**Kick-off: unpowered load-carrying exoskeleton for the legs and back**

Army engineer units walk to their work with tools, charges and robot equipment on their backs, and their people are wearing out. They want a worn frame that passes a pack's weight to the ground. There is no charging in the field, so it has no power of any kind. The units own the frames and repair them in their own workshops with hand tools, so worn pieces must be replaceable one by one.

**What it must do**
- Carry 70 kg (690 N) at most, and 50 kg all day, on one leg at every step.
- Weigh 7 kg.
- Be no wider than 470 mm, for hatches and vehicle seats.
- Suit wearers whose hip joint is 890 to 1,010 mm above the floor, with 60 mm of adjustment in the back.
- Allow 95° of hip flexion, 105° at the knee and a 25° step sideways. The foot must follow a 15° slope in any direction and turn 15° in or out.
- Drop the load at once when the wearer is standing or stooping, by the gloved right hand, with a pull of 120 N at most. One careless tug must not do it.
- Work from -30 to +50 °C in mud, rain and dust.

**What it must fit**
- The service boot, 100 mm wide at the ankle.
- A pack 600 mm tall, with its centre of mass 65 mm behind its front face.
- Equipment boxes held by four M6 screws on a 130 x 90 mm pattern.

**Making it**
We need 200 a year. This is a middle-priced product: low mass and easy repair may cost something, but show may not. The maker is a light-alloy and textile workshop. It does not lay up fibre composites, and this volume won't pay for large hardened dies.

# The design

## Where 70 kg has to go

The worst ordinary moment is standing on one leg: 690 N of load and about 40 N of frame above it, so 730 N. A hard landing doubles that.

The weight can't go straight down, because the wearer is in the way. It starts behind the back, passes round the pelvis, and runs down outside the hip and in front of the thigh and shin. Each detour is a bending moment, and these moments size the frame.

| Question | Chosen | Alternative | Why it loses |
|---|---|---|---|
| Legs | Jointed like the wearer's | Telescopic strut, hip to ankle | Must shorten from 840 to about 510 mm at 105° of knee, with a lock that works at every step |
| Knee under load | Axis behind the load line | Latch | Must catch and free 730 N at every step without power |
| Hip | Three separate hinges | Ball joint beside the hip | Can't resist the 79 N·m there, so the leg would topple |
| Load release | Roller on a hook | Plain pin, pulled out | Rubs on both parts that it joins: 2 x 690 N x 0.2 friction = 276 N, over the limit before cable losses |

## Back: one bar that sets the length

The pack's weight acts up to 121 mm behind the middle of the spine, which gives 690 N x 0.121 m = 83 N·m. The spine is a 45 x 10 mm bar of 7075. At its 8.8 mm slot the section modulus is 603 mm³, so it bears about 138 MPa.

It slides in acetal liners, from 15 mm shorter to 60 mm longer, in steps of 15 mm. An indexing plunger locks it. Its 8 mm pin carries about 710 N at a 4.25 mm arm: 60 MPa.

The spine's saddles sit on a 12 mm 7075 chassis, which also holds both rear hip hinges.

## Hip: three axes round a body

Abduction turns on a rear hinge. A rolled arm leads round to the flexion hinge, and an upright post under that lets the leg rotate.

- Rear hinge: 730 N x 135 mm = 99 N·m of tilt.
- Side hinge and post: 730 N x 108 mm = 79 N·m.

Both hinges use 20 mm pins and a needle thrust bearing on each side of the arm. The stack is 18 mm thick. A 55 mm long bearing would make the hips 484 mm wide, over the limit.

The tilt pries at the cap: 99 N·m over the needles' 14 mm mean radius is about 7 kN, and 14 kN on landing. A countersunk M8 in stainless has a proof load near 13 kN, so class 10.9 is used, with about 24 kN.

The post's bushes bear 45.5 mm apart. Each takes about 1,730 N, or 9 MPa on 20 x 9.5 mm.

## Knee and shin: straight means locked

The knee axis lies 22 mm behind the load line. The load therefore presses the knee straight with 730 N x 22 mm = 16 N·m, against two rubber buffers. The wearer bends it freely once the leg is unloaded. The price is that a bent knee gives no support short of its stop at 120°. One that folds on a slope could throw the wearer, so each needs a hydraulic damper that the weight on the leg switches on, as in some prosthetic knees, and that then yields slowly; a kind that goes slack when pressed straight would fail here. Its mass, drag and price have to be worked out.

The thigh link stands in front of the leg, about 100 mm from the load line at mid-depth. As a closed box of 63 x 27 mm with 1.5 mm walls it has 34,200 mm⁴, so 73 N·m gives 29 MPa.

Two M6 bolts in rows of holes at 15 mm pitch set each segment: the thigh from 15 mm shorter to 45 longer, the shin from 15 shorter to 75 longer.

## Ankle: two axes clear of the boot

A hoop arches over the instep. A fork on its crown tilts 20° each way, and pivots beside the ankle give 25° up and 40° down. The pin heads stand 105 mm apart, so the boot passes. Straps with a ratchet hold it.

## Letting the load fall

The shelf and its mast hang by a roller on a sprung hook. A pin in the mast sits in slots that open downward and 10° away from the back, so the cargo's own weight draws it off, unless the wearer stoops very low.

The wearer first draws a safety pin at the right shoulder, then pulls a cord 15.5 mm. The spring resists with 11 to 25 N. With friction under full load I estimate about 95 N, still to be tested.

This needs the only cable: a 1.5 mm wire in a 5 mm sheath, with a rubber sleeve where it passes over the yoke.

## What the main pieces are made of, at 200 sets a year

| Pieces | Material | Process | What it asks of the shape |
|---|---|---|---|
| Thigh links, knee and shin shells, tongues, ankle arches | A356, T6 | Investment casting | Thin walls with local bosses; bores reamed in jigs |
| Chassis | 7075 | Laser-cut, milled | Stock all round for the mill |
| Saddles, cargo mount | 7075 | Milled | Open pockets |
| Pelvic arms, yoke, boot platforms | 7075 | Laser-cut, bent or rolled | Bend radii of at least four thicknesses |
| Spine | 7075 bar | Sawn, milled | Slot, flutes and holes cut from its back |
| Hip links | 7075, hard anodised | Milled, turned | Post on the lathe's axis |
| Keel, box covers | 6061 | Laser-cut, welded; thigh covers also rolled | Weldable alloy, room for the weld |
| Cargo shelf | 5052 | Laser-cut, bent, welded | Lips that stiffen it |
| Ankle forks; release hook | 42CrMo4; stainless 420 | Milled (forks also turned) | Small, highly loaded |
| Small pivot pins | Stainless 303 | Turned | Press seat and journal |
| Buffers | Rubber | Moulded | Rounded upper edge |
| Pads, belt, straps | Foam, fabric | Mostly laser-cut, sewn | Flat blanks |

Composite shells would be lighter, but the maker can't lay them up. Die-casting dies would not pay for 200 to 400 of each leg casting a year.

Bought parts include the screws, needle bearings, plain hip and crown bearings, cam follower, plunger, buckles, press studs, ladder locks and ratchets. Plain bearings run dry, because oil would hold grit.

## Building and repairing it

The hips go onto the chassis first, then the spine, yoke and cargo mount. Each finished leg is pushed up onto its post and held by a washer and circlip. The belt, platform, release and harness follow.

Pivot caps, instep straps and the belt with its pads are unscrewed. Buffers, leg liners, treads and the hips' fabric sleeves and felt seals must also be cut free of their glue. To take a leg off, the fabric cover that keeps grit out of its post is pulled off three press studs on the thigh link and rolled up; glued down, it would have to be cut. The studs' caps sit in holes in the cover's hem and take its pull on their rims, so glue need only keep them from getting lost. Their feet are glued to the link, because holes in its thin wall could start cracks. Pressed bushes and pins are drawn out and in with a screw puller, which each workshop gets with its frames.

## Check against the brief

| Target | Verdict |
|---|---|
| 70 kg | Standing stresses above are well inside yield, even doubled by a hard landing: 276 of about 500 MPa in the spine, 58 of about 165 MPa in the thigh box; to be proof-loaded |
| 50 kg all day | Missed so far: the castings' estimated peaks lie level with A356's fatigue strength. A crack could mean a fall, so they must be thickened there until a margin is left, and then tested. The model that follows lacks the stronger castings, the knee dampers, the hip springs, the stronger shelf and mast, the platform's push-off spring, the safety pin's finger loop and the wider chassis, and nobody may carry a load in it before it has all but the last |
| 7 kg | Missed: about 8.1 kg, the cost of aluminium shells. Question to the buyer: is that acceptable, with what the strengthening, the knee dampers and the springs add? |
| 470 mm wide | Met: 423 mm over the hip covers |
| Hip height 890 to 1,010 mm | Met in height: 875 to 1,025 mm, but for slim wearers only |
| Back, 60 mm | Met: 75 mm |
| Hip 95°, knee 105°, sideways 25° | Met: 110°, 120°, 30°; past about 70° of hip flexion the thigh links push the soft belt up |
| 15° slope | Met: 20° sideways, 25° toe up, 40° toe down |
| 15° turn | Met: 24° out and 16° in. The legs turn 20° each way, and the ankle forks set the feet 4° outward on them; at 9°, as much as the legs stand turned inward, the feet would turn 29° out but only 11° in |
| Release, 120 N | Two actions: met. Force: to be tested. Dropping while stooped: missed past 90 - 10 = 80° of lean, and sooner with friction; a spring that pushes the platform off must be worked out, then tested, as no angle of the slots helps at 90°. Gloved hand: missed at the safety pin, whose ring is 13.6 mm wide inside; it needs a loop that takes a gloved finger |
| Boot | Met: 105 mm between pin heads |
| Box | Met: four M6 threads at 130 x 90 mm |
| Pack | Met: the pad for its upper half sits on a 30 mm block and stands 5 mm proud of the mast's top. On a 5 mm block it would lie 20 mm ahead of it, and a stiff pack would bear on the mast instead. The mast's top stands 8 mm behind the rest of it, so the pack sits up to 8 + 5 = 13 mm further back than against the lower mast, at 108 + 13 = 121 mm from the spine |
| -30 to +50 °C, mud | To be tested, above all rubber, polypropylene, the dampers' oil and the glue under the post covers' studs in frost, and whether grit gets in between these studs |
| Hand-tool repair | Met: the screw puller takes the place of a press for bushes and pins, and the post covers open at their press studs |
| Price | Not costed |

Weak spots, of which I accept only the last:
- The hips have no width setting. With 338 mm between the pin heads, the frame suits slim wearers only. Others need a wider chassis, for which 470 - 423 = 47 mm is left; its widths have to be worked out.
- The hips swing freely, so the wearer must balance the pack. Upright, it pulls back with 690 N x 255 mm = 176 N·m, and on one leg sideways with 690 N x 82 mm = 57 N·m. Leaning only eases this; springs at the hips must take a share, which has to be worked out for 50 kg all day.
- The pack must be lashed centrally; all its weight on one half of the shelf would overload the sheet beside the keel. Shelf and mast must be strengthened until either half bears a hard landing, 2 x 690 = 1,380 N.
- Resting the full load on the knees' flexion stops, or landing hard on one leg at full ankle tilt, may yield the castings locally. Both places must be strengthened until they stay inside yield.
- The hip cap screws should be renewed at each overhaul.

design.py (build123d, millimetres) builds the pieces and their assembly, and ends with product, the parts list, where each made piece names the folder of its shop programs. Its other words: bodies: what moves as one, the first standing still; joins: how the copies of a body hold; joints: a tree, each at 0 in the pose drawn; after: joints that move first; holds_by: the pair that keeps a setting, or hand, or load; stops: copies that meet at the end of a range; couples: gears, screws, belts and cables; springs: their two ends; cables: drawn only; order: each copy with the way it comes from, and how far; show: about six seconds of the product at work; stands: false if it is held, hung or bolted down; comes_out: pulls right out; flexes: a piece that bends as the hinge; slings: cloth or cord fast to two bodies; bends: pressed aside as the other moves; carries: the load of its use; yearly: how many are made in a year; spec: the ratings, loads, sizes and flows of such a product; tools: tool points with their payload. Part 1 of 5:

FILE: design.py
"""Passive load-carrying exoskeleton. z is up, the wearer faces -y, and the wearer's left is +x."""

from bisect import bisect
from functools import cache
from itertools import accumulate, pairwise
from math import asin, cos, degrees, dist, hypot, pi, radians, sin, tan
from typing import NamedTuple

from build123d import *


# ---------------------------------------------------------------- skeleton
HIP_X, HIP_Z = 82, 905  # centre of the hip
REAR_HINGE_Z = 1005  # abduction axis, behind the belt
KNEE_Y, KNEE_Z = 22, 495  # further behind the load line than the leg bows under load, so that weight presses the knee straight
CROWN_Y, CROWN_Z = -68, 189  # ankle tilt pivot
ANKLE_Z = 65
TURN_IN, TOE_OUT = 9, 4  # the legs stand turned inward, and the feet are set outward on them by less, so that they turn far enough both ways

# ranges
ABDUCTION, ADDUCTION = 30, 15
HIP_FLEXION, HIP_EXTENSION = 110, 20
HIP_ROTATION = 20
KNEE_FLEXION = 120
ANKLE_TILT = 20
TOE_UP, TOE_DOWN = 25, 40
SPINE_SHORTER, SPINE_TRAVEL = 15, 60
HOOK_SWING = 36
PLATFORM_LIFT, PLATFORM_FALL, PLATFORM_SLANT = 1.5, 190, 10  # it falls away from the back, along its slots

# ---------------------------------------------------------------- fits and fasteners
DOWEL_PRESS, BUSH_PRESS, RUNNING = 0.03, 0.06, 0.06  # on the diameter
LEAD_IN, EDGE_BREAK, DRILL_SLOPE = 0.4, 0.25, tan(radians(31))
CLEAR = {4: 4.5, 5: 5.5, 6: 6.6, 8: 9}
TAP_DRILL = {4: 3.3, 5: 4.2, 6: 5}
SUNK_HEAD = 2.24  # ISO 10642 head, in diameters
T_NUT_HOLE = 5.6
WEBBING, WEBBING_W, SEWN_GAP = 1.5, 25, 0.1
BINDING = 7  # the bound edge that shows round a pad


class Pivot(NamedTuple):
    """A pin pressed into the inner link, a bush pressed into the outer link, and a cap screwed to the pin."""

    pin: float
    press: float
    seat: float  # bore for the bush
    bush_press: float
    screw: int
    head_d: float
    head: float
    inner: float  # thickness of the inner link
    gap: float  # between the links
    outer: float  # thickness of the outer link
    lift: float  # from the outer link to the cap
    flange_d: float
    flange: float
    cap_d: float
    cap: float
    stop_d: float
    stop_r: float

    @property
    def length(self):
        return self.inner + self.gap + self.outer + self.lift

    @property
    def bore(self):
        """Of the bush, which closes by its press."""
        return self.pin + self.bush_press + RUNNING / 2

    @property
    def stop_seat(self):
        return self.stop_d - DOWEL_PRESS


SMALL = Pivot(pin=8, press=0.04, seat=10, bush_press=0.06, screw=5, head_d=16, head=1.5, inner=4, gap=1.4, outer=5, lift=0.4, flange_d=20, flange=1, cap_d=40, cap=4, stop_d=6, stop_r=16.5)
CAP_HOLLOW = (11, 35, 2)  # in the back of a small cap: its two diameters and its depth
THRUST_D, THRUST, RACE, SHIM = 35, 4, 1, 0.5  # needle thrust bearings AXK 2035 with AS washers carry the hip's tilting moment; a shim takes up their play
LARGE = Pivot(pin=20, press=0.05, seat=23, bush_press=0, screw=8, head_d=28, head=2, inner=12, gap=THRUST, outer=10, lift=THRUST - SHIM, flange_d=0, flange=0, cap_d=42, cap=6, stop_d=8, stop_r=27)
SIDE = LARGE._replace(inner=10)  # the hinge beside the hip
CROWN_PIVOT = SMALL._replace(pin=10, seat=12, bush_press=0.04, head_d=14, outer=8, flange_d=18)  # takes flanged plain bearings 10 x 12 x 9
STOP_PLAY, STOP_HORN, STOP_HORN_R, STOP_GRIP = 0.4, 36, 31, 8

# ---------------------------------------------------------------- thigh
ROW_PITCH, BOLT_SPAN = 15, 45  # length adjustment
LINK, LINK_W, LINK_BACK, LINK_EDGE = 27, 63, -86.5, 1
LINK_SKIN, LINK_RIM, LINK_COVER, WELD_LAND = 1.5, 1.5, 1.5, 0.8  # a closed box: a cast channel, and a plate welded over it at the corners
LINK_BOSS_D, LINK_WEB, LINK_END_WALL = 10, 1.5, 2.5
LINK_BULKHEADS, BULKHEAD_VENT = ((6, 733, -22), (37, 795, -58)), 4  # the middle of each and its slant, and the notch there
LINK_FOOT, LINK_TOP, LINK_SIDE_FOOT = 581, 855, 778
LINK_HOLES, LINK_TOP_HOLE = 8, 698
LINK_R, LINK_ANGLE = 46, 72  # round the side of the thigh
LINK_UPPER_EDGE = (((-LINK_W / 2, 690), (-LINK_W / 2, 786), (57, LINK_TOP), (86, LINK_TOP)), (150, 80))  # corners, and their radii
LINK_LOWER_EDGE = (((LINK_W / 2, 690), (LINK_W / 2, 728), (93, LINK_SIDE_FOOT), (104, LINK_SIDE_FOOT)), (72, 30))
LINK_SIDE_X, LINK_HEEL = 89, -16  # under the knuckle its side ends at this depth
THIGH_LINER, THIGH_LINER_SIZE, THIGH_LINER_AT, THIGH_LINER_SLANT = 8, (66, 50), (32, 779), 42
POST_X, POST_OUT, POST_D, POST_FILLET, POST_PLAY, POST_TIP = 191, 108, 20, 1, 0.4, 3  # the leg turns on an upright post under the hip
POST_WASHER_D, POST_WASHER, CIRCLIP, CIRCLIP_GROOVE_D, CIRCLIP_GROOVE = 28, 2, 1.2, 19, 1.3  # it hangs on a support washer DIN 988 and a circlip DIN 471 20 x 1.2
POST_BORE, POST_BORE_L = 15, 44
KNUCKLE_R, KNUCKLE_PROUD, KNUCKLE_FOOT, NIB, NIB_W, NIB_Y = 14, 0.5, 800, 11, 11, -33  # the link ends in a knuckle for the post
POST_BUSH_D, POST_BUSH_L, POST_FLANGE_D, POST_FLANGE = 23, 11, 30, 1.5  # flanged plain bearings 20 x 23 x 11
POST_COVER, POST_COVER_SEAM, POST_HEM = 1, (63, 71), 12  # between these angles the cover lies on the link's bend
COVER_STUD_ANGLE, COVER_STUD_PITCH, COVER_STUD_D, COVER_STUD_CAP = 67, 25, 6, (9, 1.8)  # press studs hold it there; they are glued on, since holes in the link's thin wall could start cracks
POST_COVER_ROWS = (  # height
    (770, -7, -38, -24), (780, 4, -19, 1), (791, 12.5, -4, 17), (801, 16.5, 0, 24), (818, 18.5, 0, 30), (836, 19.5, 0, 35), (846, 18.5, 0, 37), (LINK_TOP, 15.8, 0, 39),
)
HIP_EYE_R, HIP_NECK_W, COLLAR, COLLAR_OUT, COLLAR_FILLET = 22, 40, 11, 13, 5

# ---------------------------------------------------------------- knee and shin; heights from the knee axis
KNEE_EAR_X, KNEE_EAR_R, KNEE_WALL, KNEE_SIDE_WALL, KNEE_BEAD = 77, 22, 2, 2.6, 4.6
KNEE_ROWS = ((-30, -92), (41, -91), (52, -88), (66, -86), (110, -86), (200, -86))  # height, front
KNEE_TOP, KNEE_RIM, BUFFER_TOP = 196, 41, 24
NECK_W, NECK_FOOT, NECK_FLOOR, NECK_RIB, CHANNEL_PLAY = 82, 78, 2.3, 4, 0.5
RIM_PAD_X, RIM_PAD_TOP, RIM_PAD_PLAY = 56.5, 31, 2  # inward pads on the rim cover the tops of the buffers
KNEE_STOP_Z, KNEE_STOP_Y = (35.5, 39), 4  # a rib inside each ear ends the flexion, this far behind the axis
EAR_STOCK, EAR_LAND = 0.8, 10.5  # the ears are milled to thickness, as far as this from their axis
KNEE_ROOM_FULLNESS = 2.44  # the inside is rounder than the outside, which thickens the wall where it turns to the sides
NECK_BOSS_D, NECK_BOSS, NECK_BEAM = 13, 11.5, (3.5, 17)  # tapped bosses for the thigh bolts; the lower one's beam, at its ends and in its middle
KNEE_SHOULDER = ((41, 130), (49, 114), (64, 94), (74, 74), (80, 50))
SHIN_EAR_X = KNEE_EAR_X - SMALL.outer - SMALL.gap
SHIN_TOP, SHIN_TIP, SHIN_HUB_R = 30, -227, 11.5
SHIN_EAR_BAND, SHIN_TIP_RELIEF = 17, (7, 3, 3.5)  # the band's height; the relief's radii and height
SHIN_FRONT, SHIN_R, SHIN_WALL, SHIN_LAND = -76, 62, 1.9, 0.3
SHIN_CENTRE = SHIN_FRONT + SHIN_R
SHIN_BED, SHIN_BED_R = 4.4, 76  # its wall at the row of holes, and the flatter arc inside that the tongue lies on
SHIN_BED_CENTRE = SHIN_FRONT + SHIN_BED + SHIN_BED_R
SHIN_BEAD = ((35, -205), (40, -188), (42.5, -150), (46, -84), (44, -54), (51, -44), (67, -27))  # half width and height of the inner face of the bead along each edge
SHIN_EDGE = ((51.5, -56), (45, -168))
SHIN_HOLES, SHIN_TOP_HOLE = 10, -75
KNEECAP_ROWS = ((-66, 46, -62), (-43, 52.5, -76), (-25, 54, -81.5), (-5, 54, -84), (15, 54, -82), (38, 54, -73))  # height, half width, front
KNEECAP_WALLS = (4, 3.2, 1.7, 1.7, 1.9)  # in front, row by row
KNEECAP_SCREW_Z, KNEECAP_BOSS = -8, (-84.5, -74)
FACET_CORNER, FACET_ANGLE, FACET_RIB = -27, 37, 7  # the slanted face that carries a buffer
CUP_WALLS = ((-44, 4, 2.6), (-19, 3.2, 2), (5, 2, FACET_RIB), (14, 2, 2), (60, 2, 2))  # from each height on: the wall of the ear and of the facet, with ribs for the flexion stop and the buffers' screws
BUFFER_W, BUFFER_H, BUFFER, BUFFER_AT, BUFFER_R, BUFFER_EDGE = 25, 29, 14.5, 17.5, 10, 6.5
BUFFER_SLEEVE_D, BUFFER_HOLE, BUFFER_SCREW_SEAT, BUFFER_FLANGE_D = 7, 6.8, 15, 11
STRAP_SCREW_ANGLE, STRAP_SCREW_PITCH, STRAP_RIB = 31, 38, 4
STRAP_BOSS_X, STRAP_BOSS = 30, (11, 9)
CALF_Z, CALF_H, CALF_X, CALF_BACK, CALF_R, CALF_STUD_Y = -133, 130, 80, 84, 52, 20
CALF_STRAP, CALF_STRAP_W, CALF_STRAP_Z, CALF_STRAP_START, CALF_STRAP_WRAP = 1.5, 56, -125, 22, 36
CARRIER, PADDING = 1, 6  # cloth, and the foam that is laminated to it
CALF_GAP, CALF_CLOSURE = 2, (54, 100, 2)
STUD_D, STUD = 22, 6
LINER, LINER_W = 8, 84

# ---------------------------------------------------------------- ankle and foot
FORK_W, FORK_CHEEK, FORK_TOP = 18, 4.5, 26  # heights from the crown pivot
STEM_D, STEM_L, STEM_BORE, STEM_PIN_D, STEM_PIN_L, STEM_PIN_Z, STEM_PIN_SUNK = 14, 28, 7, 4, 24, 10, 1.5
TONGUE, TONGUE_BOSS_D, TONGUE_BOSS, TONGUE_TIES = 1.6, 19, 34, ((2, 30), (13, 14))  # behind the blade; a tie's depth and height
TONGUE_NUT_Y, TONGUE_NUT_D, TONGUE_VENT, TONGUE_VENT_Z = 11, 12, (32, 14), 20
TONGUE_HEAD_Z, TONGUE_HEAD_W, TONGUE_HEAD = 206, 36, 3  # a cross rib at its top bears on the shin shell to both sides of the holes
TONGUE_BULGE, TONGUE_BULGE_TOP = ((11.5, 0), (14.5, 10), (15, 19), (13, 29), (8.5, 36.5)), 41  # radius and height
TONGUE_BOX_W, TONGUE_BOX_TIP, TONGUE_BOX_R, TONGUE_BOX_Y, TONGUE_COVER = 28, 8, 3, 19.5, 3  # a closed box behind the blade: two cast walls, and a plate welded over them
TONGUE_EDGE = ((15.5, 0), (32, 66), (32, 76), (20, 105), (15, 150), (15, 180), (21, 198), (21, 210))
CROWN, CROWN_WALL, CROWN_TOP, CROWN_FLAT, CROWN_BOSS_D, CROWN_PLAY = 18, 6.5, 14, 18, 22, 0.2
FORK_GAP = CROWN + 2 * (SMALL.flange + CROWN_PLAY)
FORK_D = FORK_GAP + 2 * FORK_CHEEK
FORK_FLOOR = 17  # meets the round crown at full tilt
BOOT_X, ANKLE_EYE_R = 54, 21
UPRIGHT_X = BOOT_X + SMALL.inner
ARCH_X = UPRIGHT_X + SMALL.gap + SMALL.outer
ARCH_ROWS = ((-30, ARCH_X + EAR_STOCK, 3.2), (22, ARCH_X + EAR_STOCK, 3.6), (42, 64.2, 4), (60, 62, 4.5), (85, 59, 4.8), (115, 55, 4.8), (150, 50, 4.8))  # height over the ankle, half width and wall, as cast
CROWN_FILLET, CROWN_CONE = 5.5, (26, 7)  # round the crown's boss: a fillet in front, and behind it a cone of this radius and depth
ARCH_FULLNESS, ARCH_LAND, EAR_CUTTER = 2.25, 22, 12  # the ears are milled flat, this far from their axis
ARCH_WINDOW = ((0, 97), (22, 93), (39, 79), (50, 54), (56, 20))
ARCH_SHOULDER = ((26, 132), (43, 117), (55, 96), (63, 68), (71, 30))  # on from the crown's flat
ARCH_FRONT_EDGE, ARCH_REAR_EDGE = ((-29, 32), (-43, 62), (-78, 102)), ((1, 48), (-23, 82), (-44, 114), (-56, 146))  # depth and height
TREAD, SOLE, SOLE_BEND_R, SOLE_TOE = 2, 1.5, 6, -62
SOLE_WALL, SOLE_WALL_Y = 34, (-60, 54)
HEEL_TAB_W, HEEL_SCREW_X = (44, 24), 6  # the sole hangs from the heel loop at its rear end too
SOLE_WINDOW, SOLE_WINDOWS, SOLE_WINDOWS_Y, BACK_WINDOW, BACK_WINDOWS = (36, 38), (46, 48), -11, 44, ((0, 1010), (0, 1075), (58, 1085), (72, 1138), (0, 1160))  # for lightness
HEEL_Y, HEEL_R, HEEL_BAND = 92, 42, (31, 44)
UPRIGHT_WINDOW, UPRIGHT_WINDOW_Z = (28, 18), 41
UPRIGHT_FOOT, UPRIGHT_SCREWS = 10, ((-14, 20), (5, 20), (24, 20))
INSTEP_ANCHOR, INSTEP_SLOPE, INSTEP_H = (-48, 22), 34, 70
INSTEP_W, INSTEP_BAND_W, INSTEP_PAD = 108, 58, 8
INSTEP_BAND, LADDER, LADDER_W, LADDER_PITCH, LADDER_TAIL, RATCHET_BASE = 2, 2.5, 21, 3, 40, 1
ANCHOR_BARREL, ANCHOR_HOLE, ANCHOR_END, ANCHOR_SQUEEZE = 7, 7.1, 13, 0.2  # M5 sleeve nuts, a little short, clamp the straps that the leg hangs on
RATCHET_X, RATCHET_SCREW_Y = 11, 14.5
KEEPER, KEEPER_EAR, KEEPER_SCREWS = 1.5, 13, (15, 45)

# ---------------------------------------------------------------- pelvis and spine
CHASSIS_Y, CHASSIS_EYE_R, CHASSIS_R, CHASSIS_LUG, REAR_STOP_ANGLE = 114.5, 21.5, 7, 6, 225  # the stop pins stand under the hinges, out of the load's way
CHASSIS_EDGE = ((35, 29), (54, -4), (54, -30), (HIP_X, -21), (101, 10), (62, 70), (29, 130), (41, 146), (41, 165))  # heights from the rear hinges
CHASSIS_WINDOW, CHASSIS_POCKETS = ((39, 49), (17, 121)), ((149, (48, 24), 2), (39, (50, 11), 2.5))  # a pocket's height, size and floor
CHASSIS_BACK = CHASSIS_Y + LARGE.inner
ARM_R, ARM_EYE_R, ARM_KNEES = 80, 25, (82, 62)
SPINE_W, SPINE, SPINE_FOOT, SPINE_TOP = 45, 10, 972, 1380
SPINE_SCREWS, SPINE_CHAMFER = (1330, 1360), 0.5
SPINE_WINDOW, SPINE_WINDOW_X = (74, 9), 11.5
SPINE_FLUTES, SPINE_FLUTE_W, SPINE_FLUTE_X, SPINE_SKIN = (1240, 1374), 12, 13.5, 1.5  # in its back, where the cargo mount shares the bending
SADDLE_LEVELS, SADDLE_W, SADDLE_H, SADDLE, SADDLE_SCREW_X = (1044, 1160), 82, 22, 19, 34.5
SLIDE_W, SLIDE_H, SLIDE, SLIDE_PLAY = 56, 18, 7, 0.2
SPINE_STOP_D, SPINE_STOP_Z = 8, 1134
PLUNGER_THREAD, PLUNGER_PITCH, PLUNGER_NOSE, PLUNGER_PIN, PLUNGER_STROKE = 12, 1.5, 6.5, 8, 8  # an indexing plunger M12 x 1.5 locks the length of the back
SPINE_Y = CHASSIS_BACK + SLIDE - SPINE / 2
BACK_PLATE, LUMBAR_R, LUMBAR_Z, LUMBAR_FOOT, LUMBAR, LUMBAR_COVER = 1.5, 127, 1070, 1084, 24, 1
LUMBAR_CORE_D, LUMBAR_CORES = 30, ((0, 1117), (40, 1112), (78, 1112), (58, 1144), (0, 1157))
BACK_SCREW, BELT_SCREWS = (30, 1144), ((46, 991), (103, 1054))  # from behind, so that the belt comes off with its pads; the outer ones take the shoulder straps
BELT_NUT, BELT_NUT_D, ANCHOR_LUG_R, LUG_ROOTS = 14, 14, 7, ((10, 0), (-28, -28))
BACK_PAD, BACK_PAD_W, BELT_FOOT = 8, 240, 956
SACRAL_SIZE, SACRAL_Z, SACRAL_TAPE, BELT_BOUND_X = (72, 96, 12), 1014, 16, 62
BELT_X, BELT_Z, BELT_H, BELT_FLARE, BELT_PAD, BELT_FACE = 139, 1012, 104, 9, 8, 1
BELT_RUN = ((12, -90, 55), (82.5, -90, 66))
BELT_NOSE, MOLLE_PITCH = 42, 48
BELT_RIDE = 28  # in a deep squat the thighs push the soft belt up, and the cloth at its back gives
BUCKLE_SIZE, BUCKLE_Z, BUCKLE_BAR_X, BUCKLE_BAR_D, WAIST_WEBBING_W = (88, 58, 9), 999, 28.5, 5, 50
WAIST_SEWN, WAIST_FOLDS, BELT_KEEPER_X, BELT_KEEPER_W, BELT_KEEPER_FOOT = 49, (58, 38, 44), 72, 12, 11  # the spare webbing lies folded under an elastic keeper
SLEEVE, SLEEVE_X, SLEEVE_REAR = 1, 187.5, 54
SLEEVE_ROWS = (  # height, front, rear, half width, slant; the ups and downs are its wrinkles
    (855, -39, 40, 19.5, 0), (867, -41, 43, 21.5, 0), (877, -38, 43, 19.5, -3), (887, -42, 46, 22, -4), (896, -39, 50, 20, -1), (905, -43, 56, 22, 3),
    (914, -39, 62, 20, 2), (924, -39, 68, 21.5, -1), (936, -28, 76, 19.5, 0), (948, -12, 84, 12, 0), (957, 0, 90, 9.2, 0), (963, 7, 94, 8.6, 0),
)

# ---------------------------------------------------------------- shoulders and cargo
YOKE, YOKE_FOOT, YOKE_FOOT_W, YOKE_NECK, HORN_R, HORN_TOP, HORN_TIP_Y = 2, 1318, 272, 1425, 40, 13.5, -10
HORN_EDGES = (-36, 55)
SHOULDER_X, SHOULDER_Z, SHOULDER_SLOPE = 130, 1440, 13
YOKE_Y = SPINE_Y + SPINE
SHOULDER_RUN = ((60, -90, 65), (25, -52, 85), (80, -38, 130), (62, -48, 60))
SHOULDER_START, SHOULDER_FACE, SHOULDER_SCREWS = -118, 3, ((26, -17), (46, -15))
SHOULDER_ROWS = ((0, -54, 8), (60, -49, 23), (175, -37, 38), (300, -36, 38), (420, -39, 36), (465, -36, 38), (500, -20, 53), (530, 7, 76), (555, 33, 90), (574, 56, 94))  # along, inner and outer edge
TAPE_ROWS = ((12, -18), (60, -13.5), (175, -3), (272, 0), (350, -2), (440, -2), (490, 14), (527, 38), (545, 51))
TAPE_SEWN, TAPE_SEWN_ANGLE = 36, 20  # its end is turned back and box-stitched
STRAP_TAB_SPAN, STRAP_TAB_ROWS, STRAP_TAB_W = (478, 518), (10, 33), 20
LIFTER_SEWN, LIFTER_L, LIFTER_SKEW = 60, 352, 8.5
LOCK_SIZE, LOCK_BAR_D, LOCK_TOP_BAR, LIFTER_LEAD, RING_WIRE = (32, 34, 8), 4, -11, 12, 3
TAB_RIVETS, TAB_RIVET_Y = 34, 12
CHEST_Z, CHEST_SLANT = 1222, 5
LOWER_LOCK_X, LOWER_LOCK_Z, LOWER_LOCK_SLANT, LOWER_LOCK_SIZE, LOWER_WEBBING_W, TAPE_NECK = 137, 1125, 33, (25, 29, 7.5), 20, 50
ANCHOR_TWIST, ANCHOR_SAG, ANCHOR_RISE, ANCHOR_TIP = 22, 91.5, 10, 10  # the strap hangs slack, so that the back can be set longer
TAIL_FOLDS = ((36, -58, 62, 5), (15, -58, 22, 20), (56, -58, 16, 30), (81, 0, -180, 3.5), (14.5, 0, -180, WEBBING))  # way from the fold before, slant, angle and radius: it twists, and ends in a roll
REST_W, REST_FOOT, REST_TOP, REST_SCREW_Z, REST_RIVETS, REST_RIVET_Z = 46, 1428, 1495, 1480, 26, 1435
REST, REST_RUN, REST_LIP = 3, ((16, 25, 15), (9, -25, 15)), (26, 3)
REST_BLOCK, REST_PLATE, REST_PAD = (92, 28, 30), (104, 48, 1.5), (114, 68, 24)
REST_WINDOW, REST_WINDOWS = (30, 18), (52, 0)  # through the block, for lightness
MOUNT_Y = YOKE_Y + YOKE
KEEL_PIN_Y, KEEL_PIN_Z, KEEL_PIN_D, KEEL_PIN_PLAY = 34, 1338, 8, 0.4  # depths count from the back of the yoke, and heights from this pin
LEAN_PIN_Y, LEAN_PIN_D, FORK_LEVEL, ROLLER_LEVEL, HOOK_LEVEL, SHELF_LEVEL = 6.5, 8, -138, 36, 56, -220
MOUNT_X, MOUNT_EAR_X, MOUNT_HEAD_X, MOUNT_PLAY = 12, 14, 20, 0.6  # half widths
MOUNT_FOOT, MOUNT_TONGUE, MOUNT_WEB, MOUNT_BED, MOUNT_FORK, MOUNT_BOSS, MOUNT = 2.5, 7, 12, 16.8, 22, 30, 44  # depths
MOUNT_EAR_SPAN, MOUNT_FORK_H, MOUNT_BOSS_SIZE, MOUNT_R = (-7, 13.5), 18, (7, 18), 4.5
MOUNT_WINDOWS = (((0, -66), (10, 60)), ((0, 7), (16, 18)), ((0, 35.5), (16, 15)), ((-3, 82.5), (24, 17)))  # middle and size; for lightness
HOOK, HOOK_PLAY, HOOK_PIVOT_D, HOOK_BUSH_D, HOOK_HUB_R, HOOK_SHANK, HOOK_BITE, HOOK_DRAW = 8, 0.4, 8, 10, 7.5, 7, 8, 0.2
HOOK_TAIL, HOOK_TAIL_W, HOOK_HEAD_R, HOOK_PIN, HOOK_STOP_Y, HOOK_SEAT = 25, 6, 4.5, 4, 11, 2
HOOK_PIVOT_SEAT, HOOK_PIVOT_L, HOOK_PIVOT_HEAD = 7, 14, (12, 1.5)
ROLLER_D, ROLLER, ROLLER_FACE, ROLLER_STUD, ROLLER_SHANK, ROLLER_SEAT = 16, 11, 0.6, 16, 8, 25  # cam follower KR 16: its stud is plain for a 6 H7 seat, and M6 beyond
KEEL, KEEL_TOP, KEEL_RELIEF, KEEL_BACK, KEEL_FOOT = 10, 44, 1.5, 36, (27, 8)
KEEL_WINDOWS = (((35, 14), (35, 23), 8), ((35, -14), (34.5, -25), 8), ((33, -40), (31, -58), 9), ((29, -74), (27, -94), 11), ((25, -111), (24, -124), 13), ((23.5, -156), (23.5, -174), 11), ((70, -232), (94, -230.3), 9), ((109, -229), (122, -228), 7.5))  # ends and width; lashing straps go through them
SHELF, SHELF_W, SHELF_Y, SHELF_LIP = 2, 190, (KEEL_BACK, KEEL_BACK + 130), 13
CARGO_HOLES, SHELF_WINDOW, SHELF_WINDOWS = (130, 90), (64, 60), (102, 0)
BARREL_D, BARREL_THREAD, BARREL_THREAD_L, BARREL_L, BARREL_END = 15, 12, 6.5, 25, 9
GUIDE_SIZE, GUIDE_AT, GUIDE_SHIFT, GUIDE_SCREW_X, GUIDE_SCREWS = (22, 12, 24), -40, 3, 10, (7, 18)
HANDLE_D, HANDLE_L, HANDLE_STEM_D, HANDLE_STEM = 11, 14, 8, 11
SAFETY_D, SAFETY_L, SAFETY_AT, SAFETY_GROOVE, SAFETY_RING = 4, 15, (-4.4, -5.8), 4.4, 15
WIRE_SCREW_Z, WIRE_SCREW_TAP, WIRE_SCREW_DRILL = 4, 5.9, 7
CORD_D, CORD_HOLE, CORD_Z = 2.5, 3, 10.5
SPRING_D, SPRING_WIRE, SPRING_FREE, SPRING_COILS = 6.3, 0.8, 54, 24
CABLE_D, SHEATH_BORE, SHEATH_SOCKET, WIRE_D, WIRE_HOLE = 5, 5.1, 6, 1.5, 2


# ================================================================ sheet work: a flat blank, and the arms that are bent from it
FAR, AROUND = 900, 120  # past every blank, and past every shell
LOW = (Align.CENTER, Align.CENTER, Align.MIN)
HIGH = (Align.CENTER, Align.CENTER, Align.MAX)


class Arm(NamedTuple):
    run: tuple  # rows of (straight, angle, inside radius); a positive angle bends toward +z
    heading: float = 0
    start: tuple = (0, 0)
    reach: float = 400  # to each side of its middle line
    then: tuple = ()  # arms that are bent from its last straight, at a slant to it


class Sheet(NamedTuple):
    blank: Sketch
    thick: float
    arms: tuple = ()


def k_factor(radius, thick):
    return 0.38 if radius <= thick else 0.43 if radius <= 3 * thick else 0.5


def stations(run, thick=0):
    """Where each bend of a run starts and ends on the flat blank."""
    return list(accumulate(v for flat, angle, r in run for v in (flat, radians(abs(angle)) * (r + k_factor(r, thick) * thick))))


def spot(run, thick, along):
    """Where a place on the blank's middle line lies after bending, on the sheet's underside."""
    place, done, marks = Location(), 0, stations(run, thick)
    for (_, angle, radius), start, end in zip(run, marks[::2], marks[1::2]):
        if along <= start:
            break
        centre = thick + radius if angle > 0 else -radius
        turned = angle * min(1, (along - start) / (end - start))
        place, done = place * Pos(start - done, 0, centre) * Rot(0, -turned, 0) * Pos(0, 0, -centre), min(along, end)
    return place * Pos(along - done, 0, 0)


def layer(track, lift, thick):
    """The run of a sheet whose underside lies at lift above a track."""
    return tuple((flat, angle, r - lift - thick if angle > 0 else r + lift) for flat, angle, r in track)


def relaid(along, track, run, thick):
    """The place on a layer's blank that lies over this place on the track."""
    old, new = [0, *stations(track)], [0, *stations(run, thick)]
    k = max(bisect(old, along) - 1, 0)
    return new[k] + (along - old[k]) * ((new[k + 1] - new[k]) / (old[k + 1] - old[k]) if k + 1 < len(old) else 1)


def band(start, end, reach):
    return Face(Wire.make_polygon([(start, -reach), (end, -reach), (end, reach), (start, reach)]))


def curled(face, run, thick):
    """The part of a blank that lies within one bend, as bent."""
    chords = [p for edge in face.edges() for p in pairwise(edge.positions([k / 240 for k in range(241)])) if abs(p[0].X - p[1].X) > 1e-7]
    first, last = min(q.X for p in chords for q in p), max(q.X for p in chords for q in p)

    def across(x):
        ys = [a.Y + (b.Y - a.Y) * (x - a.X) / (b.X - a.X) for a, b in chords if min(a.X, b.X) - 1e-6 <= x <= max(a.X, b.X) + 1e-6]
        return x, min(ys), max(ys)

    def corners(x, y0, y1, spare=0):
        return [(spot(run, thick, x) * Pos(0, y, z)).position for y, z in ((y0, -spare), (y1, -spare), (y1, thick + spare), (y0, thick + spare))]

    rows = [across(first + (last - first) * (1 - cos(k * pi / 32)) / 2) for k in range(33)]
    k = bisect(marks := stations(run, thick), (first + last) / 2)
    (_, angle, radius), low, high = run[k // 2], min(row[1] for row in rows), max(row[2] for row in rows)
    axis = Axis((spot(run, thick, first) * Pos(0, 0, thick + radius if angle > 0 else -radius)).position, (0, -angle, 0))
    sweep = abs(angle) * (last - first) / (marks[k] - marks[k - 1])
    if all(row[1] - low + high - row[2] < 1e-6 for row in rows):
        return Solid.revolve(Face(Wire.make_polygon(corners(first, low, high))), sweep, axis)
    sections, way = [corners(*row, 1) for row in rows], [0, *accumulate(dist(a, b) for a, b in pairwise(rows))]
    rails = [Edge.make_spline(list(points), parameters=way) for points in zip(*sections)]
    sides = [Face.make_surface_from_curves(a, b) for a, b in pairwise([*rails, rails[0]])]
    outline = Solid(Shell([*sides, *(Face(Wire.make_polygon(sections[end])) for end in (0, -1))]))
    return (Solid.revolve(Face(Wire.make_polygon(corners(first, low - 5, high + 5))).rotate(axis, -5), sweep + 10, axis) & outline).solid()


def formed(sheet):
    """The solid that a blank becomes."""
    base, solids = sheet.blank, []
    for arm in sheet.arms:
        frame = Pos(*arm.start) * Rot(0, 0, arm.heading)
        blank, marks = frame.inverse() * sheet.blank, [*stations(arm.run, sheet.thick), FAR]
        base = base - frame * band(marks[0], FAR, arm.reach)
        for k, (start, end) in enumerate(pairwise(marks)):
            zone = blank & band(start, end, arm.reach) if end - start > 1e-6 else None
            for face in zone.faces() if zone else ():
                flat = spot(arm.run, sheet.thick, start) * Pos(-start, 0, 0)
                solids.append(frame * (flat * formed(Sheet(face, sheet.thick, arm.then if end == FAR else ())) if k % 2 else curled(face, arm.run, sheet.thick)))
    first, *rest = [Solid.extrude(face, (0, 0, sheet.thick)) for face in base.faces()] + solids
    return first.fuse(*rest, tol=1e-4) if rest else first


def both_ways(run, heading=0):
    return Arm(run, heading), Arm(run, heading + 180)


def twisted(folds, lean=0):
    """The arms of a straight strap, from rows of (way along its middle from the fold before, slant, angle, inside radius)."""
    return tuple(Arm(((0, angle, radius),), lean + slant, polar(way, lean), then=twisted(folds[1:], -slant)) for way, slant, angle, radius in folds[:1])


def last_straight(arms, thick):
    """Takes a place on the blank, beyond the last of these folds, to where it lies."""
    if not arms:
        return Location()
    arm = arms[0]
    frame, end = Pos(*arm.start) * Rot(0, 0, arm.heading), stations(arm.run, thick)[-1]
    return frame * spot(arm.run, thick, end) * Pos(-end, 0, 0) * last_straight(arm.then, thick) * frame.inverse()


def polar(radius, angle):
    return radius * cos(radians(angle)), radius * sin(radians(angle))


def mirrored(points):
    """A right half, followed by its left half."""
    return [*points, *((-x, y) for x, y in reversed(points) if x)]


def strip(start, end, width=WEBBING_W):
    with BuildSketch() as blank:
        with Locations((start, 0)):
            Rectangle(end - start, width, align=(Align.MIN, Align.CENTER))
    return blank.sketch


def sector(radius, start, end):
    with BuildSketch() as fan:
        with BuildLine():
            arc = CenterArc((0, 0), radius, start, end - start)
            Polyline(arc @ 1, (0, 0), arc @ 0)
        make_face()
    return fan.sketch


def stop_notch(pivot, start, end):
    """The notch whose flanks meet a pivot's stop pin at these two angles."""
    with BuildSketch() as notch:
        add(sector(pivot.stop_r + pivot.stop_d, start, end))
        Circle(pivot.stop_r - STOP_PLAY, mode=Mode.SUBTRACT)
        offset(amount=pivot.stop_d / 2)
    return notch.sketch


# ================================================================ sculpted shells
def eased(rows, count=24):
    """Rows at even heights, on curves that pass through the given ones and never overshoot them."""
    rates = [[(v - u) / (b[0] - a[0]) for u, v in zip(a, b)] for a, b in pairwise(rows)]
    slopes = [rates[0], *([2 * p * q / (p + q) if p * q > 0 else 0 for p, q in zip(a, b)] for a, b in pairwise(rates)), rates[-1]]
    for n in range(count + 1):
        z = rows[0][0] + (rows[-1][0] - rows[0][0]) * n / count
        k = min(bisect([row[0] for row in rows], z), len(rows) - 1) - 1
        h = rows[k + 1][0] - rows[k][0]
        t = (z - rows[k][0]) / h
        yield [(1 + 2 * t) * (1 - t) ** 2 * a + t * (1 - t) ** 2 * h * p + t * t * (3 - 2 * t) * b + t * t * (t - 1) * h * q for a, b, p, q in zip(rows[k], rows[k + 1], slopes[k], slopes[k + 1])]


def limb(rows, fullness, widest, rear):
    """An upright body through rows of (height, half width, front): round toward -y, and straight from y = widest back to y = rear."""

    def section(z, half, front):
        fine = [Vector(half * cos(k * pi / 400) ** (2 / fullness), widest + (front - widest) * sin(k * pi / 400) ** (2 / fullness), z) for k in range(200)] + [Vector(0, front, z)]
        way = [0, *accumulate((b - a).length for a, b in pairwise(fine))]
        picks = [(bisect(way, s := way[-1] * n / 9) - 1, s) for n in range(9)]
        right = [fine[i] + (fine[i + 1] - fine[i]) * ((s - way[i]) / (way[i + 1] - way[i])) for i, s in picks]
        points = [*right, fine[-1], *(Vector(-p.X, p.Y, z) for p in reversed(right))]
        nose = Edge.make_spline(points, [Vector(0, sign * way[-1] / 9, 0) for sign in (-1, 1)], parameters=list(range(19)), scale=False)
        return Wire([nose, *Wire.make_polygon([points[-1], (-half, rear, z), (half, rear, z), points[0]], close=False).edges()])

    return Solid.make_loft([section(*row) for row in eased(rows)])


def cushion(outline, height, edge):
    """A pad on z = 0 with a round upper edge."""
    with BuildPart() as pad:
        extrude(outline, amount=height)
        fillet(pad.edges().group_by(Axis.Z)[-1], edge)
    return pad.part


def other_hand(part):
    with BuildPart() as hand:
        mirror(part, about=Plane.XZ)
    return hand.part


def sheet_part(sheet):
    with BuildPart() as part:
        add(formed(sheet))
    return part.part


def deburred_part(sheet):
    """Too large for the tumbler, so its outline is broken on both faces at the bench."""
    with BuildPart() as part:
        add(formed(sheet))
        rims = [edge for face in part.faces() if face.area > 1000 for edge in face.outer_wire().edges()]
        chamfer([edge for edge in rims if rims.count(edge) == 1], EDGE_BREAK)
    return part.part


def hole_row(top, count):
    return [top - k * ROW_PITCH for k in range(count)]


def bolt_levels(top_hole):
    """The wearer's setting: the second hole of a row, and the fifth."""
    return top_hole - ROW_PITCH, top_hole - ROW_PITCH - BOLT_SPAN


# ================================================================ pivots; z runs outward from the inner link's inner face
def pin_profile(pivot, grip, length):
    """Half of a pin's section: the head, the part that is pressed in, and the journal."""
    seat, journal = (pivot.pin + pivot.press) / 2, (pivot.pin - RUNNING) / 2
    return [(pivot.head_d / 2 - LEAD_IN, -pivot.head), (pivot.head_d / 2, LEAD_IN - pivot.head), (pivot.head_d / 2, 0), (seat, 0), (seat, grip - 0.5), (journal, grip), (journal, length - LEAD_IN), (journal - LEAD_IN, length)]


def turned(profile, bore=0):
    with BuildPart() as part:
        with BuildSketch(Plane.XZ):
            Polygon((bore / 2, profile[0][1]), *profile, (bore / 2, profile[-1][1]), align=None)
        revolve(axis=Axis.Z)
    return part.part


def make_pivot_pin():
    return turned(pin_profile(SMALL, SMALL.inner, SMALL.length), SMALL.screw)


def make_crown_pin():
    return turned(pin_profile(CROWN_PIVOT, FORK_CHEEK, FORK_D), CROWN_PIVOT.screw)


def make_hip_pin():
    return turned(pin_profile(SIDE, SIDE.inner, SIDE.length), SIDE.screw)


def make_rear_pin():
    return turned(pin_profile(LARGE, LARGE.inner, LARGE.length), LARGE.screw)


def bush_profile(pivot):
    seat = (pivot.seat + pivot.bush_press) / 2
    return [(pivot.flange_d / 2, -pivot.flange), (pivot.flange_d / 2, 0), (seat, 0), (seat, pivot.outer - 0.3), (seat - 0.3, pivot.outer)]


def make_pivot_bush():
    return turned(bush_profile(SMALL), SMALL.bore)


def cap_profile(pivot):
    return [(pivot.cap_d / 2, 0), (pivot.cap_d / 2, pivot.cap - 2.5), (pivot.cap_d / 2 - 2, pivot.cap - 1), (pivot.cap_d / 2 - 9, pivot.cap)]


def pivot_cap(pivot):
    with BuildPart() as cap:
        add(turned(cap_profile(pivot)))
        with Locations((0, 0, pivot.cap)):
            CounterSinkHole(CLEAR[pivot.screw] / 2, SUNK_HEAD * pivot.screw / 2, counter_sink_angle=90)
    return cap.part


def make_pivot_cap():
    with BuildPart() as cap:
        add(pivot_cap(SMALL))
        add(washer(*CAP_HOLLOW), mode=Mode.SUBTRACT)  # hollow between hub and rim, for lightness
    return cap.part


def make_hip_cap():
    return pivot_cap(LARGE)


def hip_seal_sheet():
    """Keeps grit out of a thrust bearing and grease in it"""
    with BuildSketch() as blank:
        Circle(LARGE.cap_d / 2)
        Circle(THRUST_D / 2 + 0.1, mode=Mode.SUBTRACT)
    return Sheet(blank.sketch, THRUST)


def make_hip_seal():
    return sheet_part(hip_seal_sheet())


# ================================================================ thigh; the origin is on the leg's axis, at the floor
LINK_FRONT = LINK_BACK - LINK
LINK_SIN, LINK_COS = sin(radians(LINK_ANGLE)), cos(radians(LINK_ANGLE))
LINK_FLAT = POST_OUT + (KNUCKLE_R - KNUCKLE_PROUD - LINK_R - LINK + (LINK_BACK + LINK_R) * LINK_COS) / LINK_SIN  # so long that the link's side runs into its knuckle
LINK_CENTRE = (LINK_FLAT, LINK_BACK + LINK_R)
LINK_SIDE = (POST_OUT - LINK_FLAT) * LINK_COS - LINK_CENTRE[1] * LINK_SIN  # straight, from the bend to the knuckle
POST_SPOTS = [Pos(POST_OUT, 0, LINK_TOP), Pos(POST_OUT, 0, KNUCKLE_FOOT) * Rot(180, 0, 0)]
NIB_TIP = -HIP_NECK_W / 2 / cos(radians(HIP_ROTATION))
LINK_POCKET_END, LINK_POCKET_TOP = -KNUCKLE_R - 1, LINK_TOP - LINK_END_WALL
LINK_ROOF = ((LINK_FRONT, 824), (-72, LINK_POCKET_TOP - 1), (-60, LINK_POCKET_TOP))  # in the side it falls forward, so that the die's slide passes under the upper rim


def link_plan(lift):
    """All that lies behind a surface at this lift from the link's back, as far as its knuckle."""
    with BuildSketch() as plan:
        with BuildLine():
            bend = CenterArc(LINK_CENTRE, LINK_R + lift, -90, LINK_ANGLE)
            end = bend @ 1 + (bend % 1) * LINK_SIDE
            Polyline(bend @ 1, end, (end.X, 2 * KNUCKLE_R), (-LINK_W, 2 * KNUCKLE_R), (-LINK_W, LINK_BACK - lift), bend @ 0)
        make_face()
    return plan.sketch


def link_edges(inset):
    """Points on the link's upper and lower edge, as seen from the front, this far inside them."""
    curves = [FilletPolyline(*corners, radius=radii).wire() for corners, radii in (LINK_UPPER_EDGE, LINK_LOWER_EDGE)]
    return [[curve @ (k / 20) + (curve % (k / 20)).cross(Vector(0, 0, side)) * inset for k in range(21)] for curve, side in zip(curves, (1, -1))]


def link_outline(inset):
    (upper, upper_r), (lower, lower_r), end = LINK_UPPER_EDGE, LINK_LOWER_EDGE, POST_OUT + 2 * KNUCKLE_R
    rise = (POST_OUT, LINK_SIDE_FOOT), (end, 2 * KNUCKLE_FOOT - LINK_SIDE_FOOT)  # under the post cover, the lower edge rises to the knuckle
    with BuildSketch(Plane.XZ) as outline:
        with BuildLine():
            FilletPolyline((end, LINK_TOP), upper[2], upper[1], (-LINK_W / 2, LINK_FOOT), (LINK_W / 2, LINK_FOOT), *lower[1:3], *rise, radius=(*upper_r[::-1], 5.5, 5.5, *lower_r, 5.5))
            Line(rise[1], (end, LINK_TOP))
        make_face()
        if inset:
            offset(amount=-inset)
    return outline.sketch


def link_heel(inset):
    """From the side: what is cut away under the knuckle, and this much more."""
    with BuildSketch(Plane.YZ) as heel:
        with Locations((LINK_HEEL - inset, KNUCKLE_FOOT + inset)):
            Rectangle(AROUND, AROUND, align=(Align.MIN, Align.MAX))
    return heel.sketch


def link_end_walls():
    """From the side: the walls at the heel, at the knuckle and under the nib"""
    with BuildSketch(Plane.YZ) as walls:
        Polygon((AROUND, KNUCKLE_FOOT), (AROUND, HIP_Z), (LINK_FRONT, HIP_Z), *LINK_ROOF, (LINK_POCKET_END, LINK_POCKET_TOP), (LINK_POCKET_END, KNUCKLE_FOOT + KNUCKLE_R), (LINK_HEEL - LINK_END_WALL, KNUCKLE_FOOT + LINK_END_WALL), align=None)
        add(Plane.YZ.to_local_coords(link_heel(LINK_END_WALL)))
    return walls.sketch


@cache
def thigh_link_skin():
    with BuildPart() as skin:
        with BuildSketch():
            add(link_plan(LINK))
            Rectangle(4 * POST_OUT, POST_OUT, align=(Align.CENTER, Align.MIN), mode=Mode.SUBTRACT)
        extrude(amount=LINK_TOP + NIB)
        extrude(link_outline(0), amount=AROUND, both=True, mode=Mode.INTERSECT)
        front = [face for face in skin.faces() if face.normal_at().Y < -0.2]
        chamfer([edge for face in front for edge in face.edges() if sum(edge in other.edges() for other in front) == 1 and edge.center().Y < -KNUCKLE_R], LINK_EDGE)
        extrude(link_plan(LINK_COVER), amount=LINK_TOP + NIB, mode=Mode.SUBTRACT)
        with Locations((POST_OUT, 0, LINK_TOP)):  # the knuckle
            Cylinder(KNUCKLE_R, LINK_TOP - KNUCKLE_FOOT, align=HIGH)
        with BuildSketch(Plane.XY.offset(LINK_TOP)):  # a nib, whose flanks stop the hip link's collar
            flank = Vector(polar(KNUCKLE_R, -HIP_ROTATION))
            Polygon(*((POST_OUT + x, y) for x, y in mirrored([(flank.X, NIB_Y), (flank.X, NIB_TIP + flank.Y), (0, NIB_TIP)])), align=None)
            add(link_plan(LINK - LINK_EDGE - 0.5), mode=Mode.INTERSECT)
            add(link_plan(LINK - NIB_W), mode=Mode.SUBTRACT)
        extrude(amount=NIB)
    return skin.part


def link_bulkheads():
    """They keep the box square where it curves; it vents and drains through a notch in each"""
    with BuildPart() as bulkheads:
        with Locations([front_spot(LINK_BACK - LINK_COVER, z) * Pos(x, 0) * Rot(0, 0, slant) for x, z, slant in LINK_BULKHEADS]):
            Box(AROUND, LINK_WEB, AROUND)
            Box(BULKHEAD_VENT, 2 * LINK_WEB, 2 * BULKHEAD_VENT, mode=Mode.SUBTRACT)
    return bulkheads.part

@cache
def thigh_link_room():
    with BuildPart() as room:
        extrude(link_outline(LINK_RIM), amount=AROUND, both=True)
        extrude(Pos(LINK_SIDE_X, 0) * link_end_walls(), amount=AROUND, dir=(1, 0, 0), mode=Mode.SUBTRACT)
        extrude(link_plan(LINK - LINK_SKIN), amount=LINK_TOP, mode=Mode.INTERSECT)
        with BuildSketch(Plane.XZ):  # a web along the row, with a boss for each hole
            Rectangle(LINK_WEB, LINK_TOP_HOLE, align=(Align.CENTER, Align.MIN))
            with Locations([(0, z) for z in hole_row(LINK_TOP_HOLE, LINK_HOLES)]):
                Circle(LINK_BOSS_D / 2)
        extrude(amount=AROUND, mode=Mode.SUBTRACT)
        add(link_bulkheads(), mode=Mode.SUBTRACT)
    return room.part


@cache
def thigh_link_casting():
    with BuildPart() as casting:
        add(thigh_link_skin())
        add(thigh_link_room(), mode=Mode.SUBTRACT)
        extrude(Pos(LINK_SIDE_X, 0) * link_heel(0), amount=AROUND, dir=(1, 0, 0), mode=Mode.SUBTRACT)
    return casting.part


def link_hole_spots():
    return [front_spot(LINK_FRONT, z) for z in hole_row(LINK_TOP_HOLE, LINK_HOLES)]


@cache
def make_left_thigh_link():
    with BuildPart() as link:
        add(thigh_link_casting())
        with Locations(POST_SPOTS):
            CounterSinkHole(POST_BUSH_D / 2, POST_BUSH_D / 2 + LEAD_IN, depth=LINK_TOP - KNUCKLE_FOOT - 1, counter_sink_angle=90)
        with Locations(link_hole_spots()):
            Hole(CLEAR[6] / 2, LINK)
    return link.part


def make_right_thigh_link():
    return other_hand(make_left_thigh_link())


LINK_COVER_RUN = ((LINK_FLAT, -LINK_ANGLE, LINK_R),)
DRAIN, DRAIN_Z = (32, 18), 602


def link_cover_sheet():
    """x runs round the thigh from the row of holes, and y up"""
    bend, neutral = stations(LINK_COVER_RUN, LINK_COVER)[-1], LINK_R + LINK_COVER / 2
    end, heel = (bend + (y - LINK_CENTRE[1] + (LINK_R + LINK_COVER) * LINK_COS) / LINK_SIN for y in (LINK_POCKET_END + WELD_LAND, LINK_HEEL - WELD_LAND))
    half = LINK_W / 2 - WELD_LAND

    def unrolled(point):
        sine = (point.X - LINK_FLAT) / (LINK_R + LINK_COVER)
        return point.X if sine < 0 else LINK_FLAT + neutral * asin(sine) if sine < LINK_SIN else bend + (sine - LINK_SIN) * (LINK_R + LINK_COVER) / LINK_COS, point.Y

    edges = link_edges(WELD_LAND)
    with BuildSketch() as blank:
        with BuildLine():
            upper, lower = (Spline([unrolled(point) for point in points], tangents=((0, 1), (1, 0))) for points in edges)
            Polyline(upper @ 1, ((lower @ 1).X, (upper @ 1).Y), lower @ 1)
            FilletPolyline(upper @ 0, (-half, LINK_FOOT + WELD_LAND), (half, LINK_FOOT + WELD_LAND), lower @ 0, radius=3)
        make_face()
        Polygon((heel, LINK_FOOT), (FAR, LINK_FOOT), (FAR, HIP_Z), (end, HIP_Z), (end, KNUCKLE_FOOT + KNUCKLE_R), (heel, KNUCKLE_FOOT), align=None, mode=Mode.SUBTRACT)
        fillet(blank.vertices().filter_by_position(Axis.X, heel - 1, FAR), 1)
        with Locations([(0, z) for z in hole_row(LINK_TOP_HOLE, LINK_HOLES)]):  # welded to the bosses through these
            Circle(LINK_BOSS_D / 2 - WELD_LAND, mode=Mode.SUBTRACT)
        with Locations(mirrored([(LINK_W / 4, DRAIN_Z)])):  # they vent the box while it is welded, and drain it
            SlotOverall(*DRAIN, rotation=90, mode=Mode.SUBTRACT)
    return Sheet(Pos(0, -HIP_Z) * blank.sketch, LINK_COVER, (Arm(LINK_COVER_RUN),))


@cache
def make_left_link_cover():
    return deburred_part(link_cover_sheet())


def make_right_link_cover():
    return other_hand(make_left_link_cover())


THIGH_LINER_RUN = ((LINK_FLAT - THIGH_LINER_AT[0], -LINK_ANGLE, LINK_R - THIGH_LINER),)


def thigh_liner_sheet():
    with BuildSketch() as blank:
        Ellipse(*THIGH_LINER_SIZE, rotation=THIGH_LINER_SLANT)
    return Sheet(blank.sketch, THIGH_LINER, (Arm(THIGH_LINER_RUN),))


@cache
def make_left_thigh_liner():
    return sheet_part(thigh_liner_sheet())


def make_right_thigh_liner():
    return other_hand(make_left_thigh_liner())


POST_COVER_BEND = (Rot(0, 0, -TURN_IN) * Pos(LINK_FLAT - POST_OUT, LINK_CENTRE[1])).position  # the centre of the link's bend, from the hip link's origin
POST_COVER_RIM = POST_COVER_BEND.X + (LINK_R + LINK) * sin(radians(POST_COVER_SEAM[0] - TURN_IN))


def post_cover_sections(lift):
    """At this lift over the cover's inside: along the link, round the post, and in again behind it."""
    rows, radius, leaves = list(eased(POST_COVER_ROWS, 21)), LINK_R + LINK + lift, POST_COVER_SEAM[1] - TURN_IN
    start = degrees(asin((POST_COVER_RIM - POST_COVER_BEND.X) / radius))
    for k, (z, out, depth, rear) in enumerate(rows):
        rate = [b - a for a, b in zip(rows[max(k - 1, 0)], rows[min(k + 1, len(rows) - 1)])]
        out, rear = (size + lift * hypot(1, rate[n] / rate[0]) for size, n in ((out, 1), (rear, 3)))
        seam = Edge.make_circle(radius, Plane(POST_COVER_BEND), start - 90, leaves - 90)
        crest, rim, reach = Vector(out, depth), Vector(POST_COVER_RIM, rear), (Vector(out, depth) - seam @ 1).length / 3
        swell = Edge.make_bezier(seam @ 1, seam @ 1 + (seam % 1) * reach, crest - (0, 1.15 * reach), crest)
        wrap = Edge.make_bezier(crest, crest + (0, 0.75 * (rear - depth)), (rim + (out, rear - 2)) / 2, rim)
        yield [Pos(0, 0, z - HIP_Z) * edge for edge in (seam, swell, wrap)]


@cache
def make_left_post_cover():
    """The foot of the hip sleeve: it swells round the post, and tapers under its end into the thigh link."""
    sections = zip(post_cover_sections(0), post_cover_sections(POST_COVER))
    with BuildPart() as cover:
        add(Solid.make_loft([Wire([*inner, Edge.make_line(inner[-1] @ 1, outer[-1] @ 1), *outer[::-1], Edge.make_line(outer[0] @ 0, inner[0] @ 0)]) for inner, outer in sections]))
        with Locations([HIP_LINK.inverse() * LEG * place * Pos(0, 0, 2 * POST_COVER) for place in cover_stud_spots()]):
            Hole(COVER_STUD_D / 2, 4 * POST_COVER)
    return cover.part


def make_right_post_cover():
    return other_hand(make_left_post_cover())


def cover_stud_spots():
    """On the thigh link's bend, under the hem of the post cover."""
    middle = (LINK_TOP + POST_COVER_ROWS[0][0]) / 2
    return [Pos(*LINK_CENTRE) * Rot(0, 0, COVER_STUD_ANGLE) * front_spot(-LINK_R - LINK, middle + k * COVER_STUD_PITCH) for k in (-1, 0, 1)]


def cover_hem_sheet():
    """The turned edge of the post cover, where it lies on the link."""
    return Sheet(strip(0, POST_HEM, LINK_TOP - POST_COVER_ROWS[0][0]), CARRIER, (Arm(((1, -7, LINK_R + LINK + POST_COVER),)),))


def make_cover_hem():
    sheet = cover_hem_sheet()
    studs = 1 + radians(COVER_STUD_ANGLE - POST_COVER_SEAM[0]) * (LINK_R + LINK + POST_COVER + CARRIER / 2)
    with BuildPart() as hem:
        add(formed(sheet))
        with Locations([spot(sheet.arms[0].run, CARRIER, studs) * Pos(0, k * COVER_STUD_PITCH, CARRIER) for k in (-1, 0, 1)]):
            Hole(COVER_STUD_D / 2, 2 * CARRIER)
    return hem.part


# the hip link's origin is where the axis of its post crosses that of the hip
COLLAR_FOOT = LINK_TOP + POST_FLANGE - HIP_Z
BLADE_FACE = -POST_D / 2
BLADE_BACK = BLADE_FACE - SIDE.inner
POST_GROOVE_TOP = KNUCKLE_FOOT - POST_FLANGE - POST_PLAY - POST_WASHER - HIP_Z
POST_END, POST_R = POST_GROOVE_TOP - CIRCLIP_GROOVE - POST_TIP, (POST_D - RUNNING / 2) / 2
HIP_LINK_HOLES = [(Pos(BLADE_FACE, 0, z) * Rot(0, 90, 0), d) for z, d in ((0, SIDE.pin), (-SIDE.stop_r, SIDE.stop_seat))]


def hip_link_outline():
    with BuildSketch(Plane.YZ) as outline:
        Circle(HIP_EYE_R)
        Rectangle(HIP_NECK_W, -COLLAR_FOOT, align=(Align.CENTER, Align.MAX))
        fillet(outline.vertices().filter_by_position(Axis.Y, -HIP_EYE_R, -1), 20)
    return outline.sketch


def make_hip_link():
    """Hangs from the hip pin, and stands with its collar on the thigh link's upper bush"""
    with BuildPart() as link:
        with BuildSketch(Plane.XZ) as crank:
            top = COLLAR_FOOT + COLLAR
            Polygon((BLADE_BACK, COLLAR_FOOT), (COLLAR_OUT, COLLAR_FOOT), (COLLAR_OUT, top), (BLADE_FACE, top), (BLADE_FACE, HIP_EYE_R), (BLADE_BACK, HIP_EYE_R), align=None)
            fillet(crank.vertices().sort_by_distance((BLADE_FACE, top))[0], COLLAR_FILLET)
        extrude(amount=HIP_EYE_R, both=True)
        extrude(hip_link_outline(), amount=POST_D, both=True, mode=Mode.INTERSECT)
        with BuildSketch(Plane.XZ) as post:
            bore, floor = POST_BORE / 2, POST_END + POST_BORE_L
            Polygon((0, floor + bore * DRILL_SLOPE), (bore, floor), (bore, POST_END + 0.5), (bore + 0.5, POST_END), (POST_R - 1, POST_END), (POST_R, POST_END + 1), (POST_R, COLLAR_FOOT), (COLLAR_OUT - 1, COLLAR_FOOT), (COLLAR_OUT - 1, COLLAR_FOOT + 1), (0, COLLAR_FOOT + 1), align=None)
            fillet(post.vertices().sort_by_distance((POST_R, COLLAR_FOOT))[0], POST_FILLET)
        revolve(axis=Axis.Z)
        for place, d in HIP_LINK_HOLES:
            with Locations(place):
                CounterSinkHole(d / 2, d / 2 + LEAD_IN, depth=SIDE.inner, counter_sink_angle=90)
        with Locations((0, 0, POST_GROOVE_TOP - CIRCLIP_GROOVE)):
            add(washer(CIRCLIP_GROOVE_D, POST_WASHER_D, CIRCLIP_GROOVE), mode=Mode.SUBTRACT)
    return link.part


def sleeve_side(row, inset):
    """One side of a section of the hip sleeve, from its front seam to its rear one, with heights from the hip centre."""
    z, front, rear, half, slant = row
    middle, depth, turns = (front + rear) / 2, (rear - front) / 2 - inset, [k * pi / 12 for k in range(13)]
    points = [Vector((half - inset) * abs(sin(t)) ** 0.4 * (0 < t < 3), middle - depth * cos(t)) for t in turns]
    return Pos(0, 0, z - HIP_Z) * Rot(slant, 0, 0) * Edge.make_spline(points, parameters=list(range(13)))


@cache
def make_sleeve_half():
    sides = [(sleeve_side(row, 0), sleeve_side(row, SLEEVE)) for row in eased(SLEEVE_ROWS, 36)]
    with BuildPart() as half:
        add(Solid.make_loft([Wire([outer, Edge.make_line(outer @ 1, inner @ 1), inner, Edge.make_line(inner @ 0, outer @ 0)]) for outer, inner in sides]))
        split(bisect_by=Plane.XZ.offset(-SLEEVE_REAR))  # open at the rear, where the pelvic arm enters
    return half.part


def make_other_sleeve_half():
    with BuildPart() as half:
        mirror(make_sleeve_half(), about=Plane.YZ)
    return half.part


# ================================================================ knee: each casting is its skin less the room that the core leaves behind it
NECK_BOLTS = [z - KNEE_Z for z in bolt_levels(LINK_TOP_HOLE)]
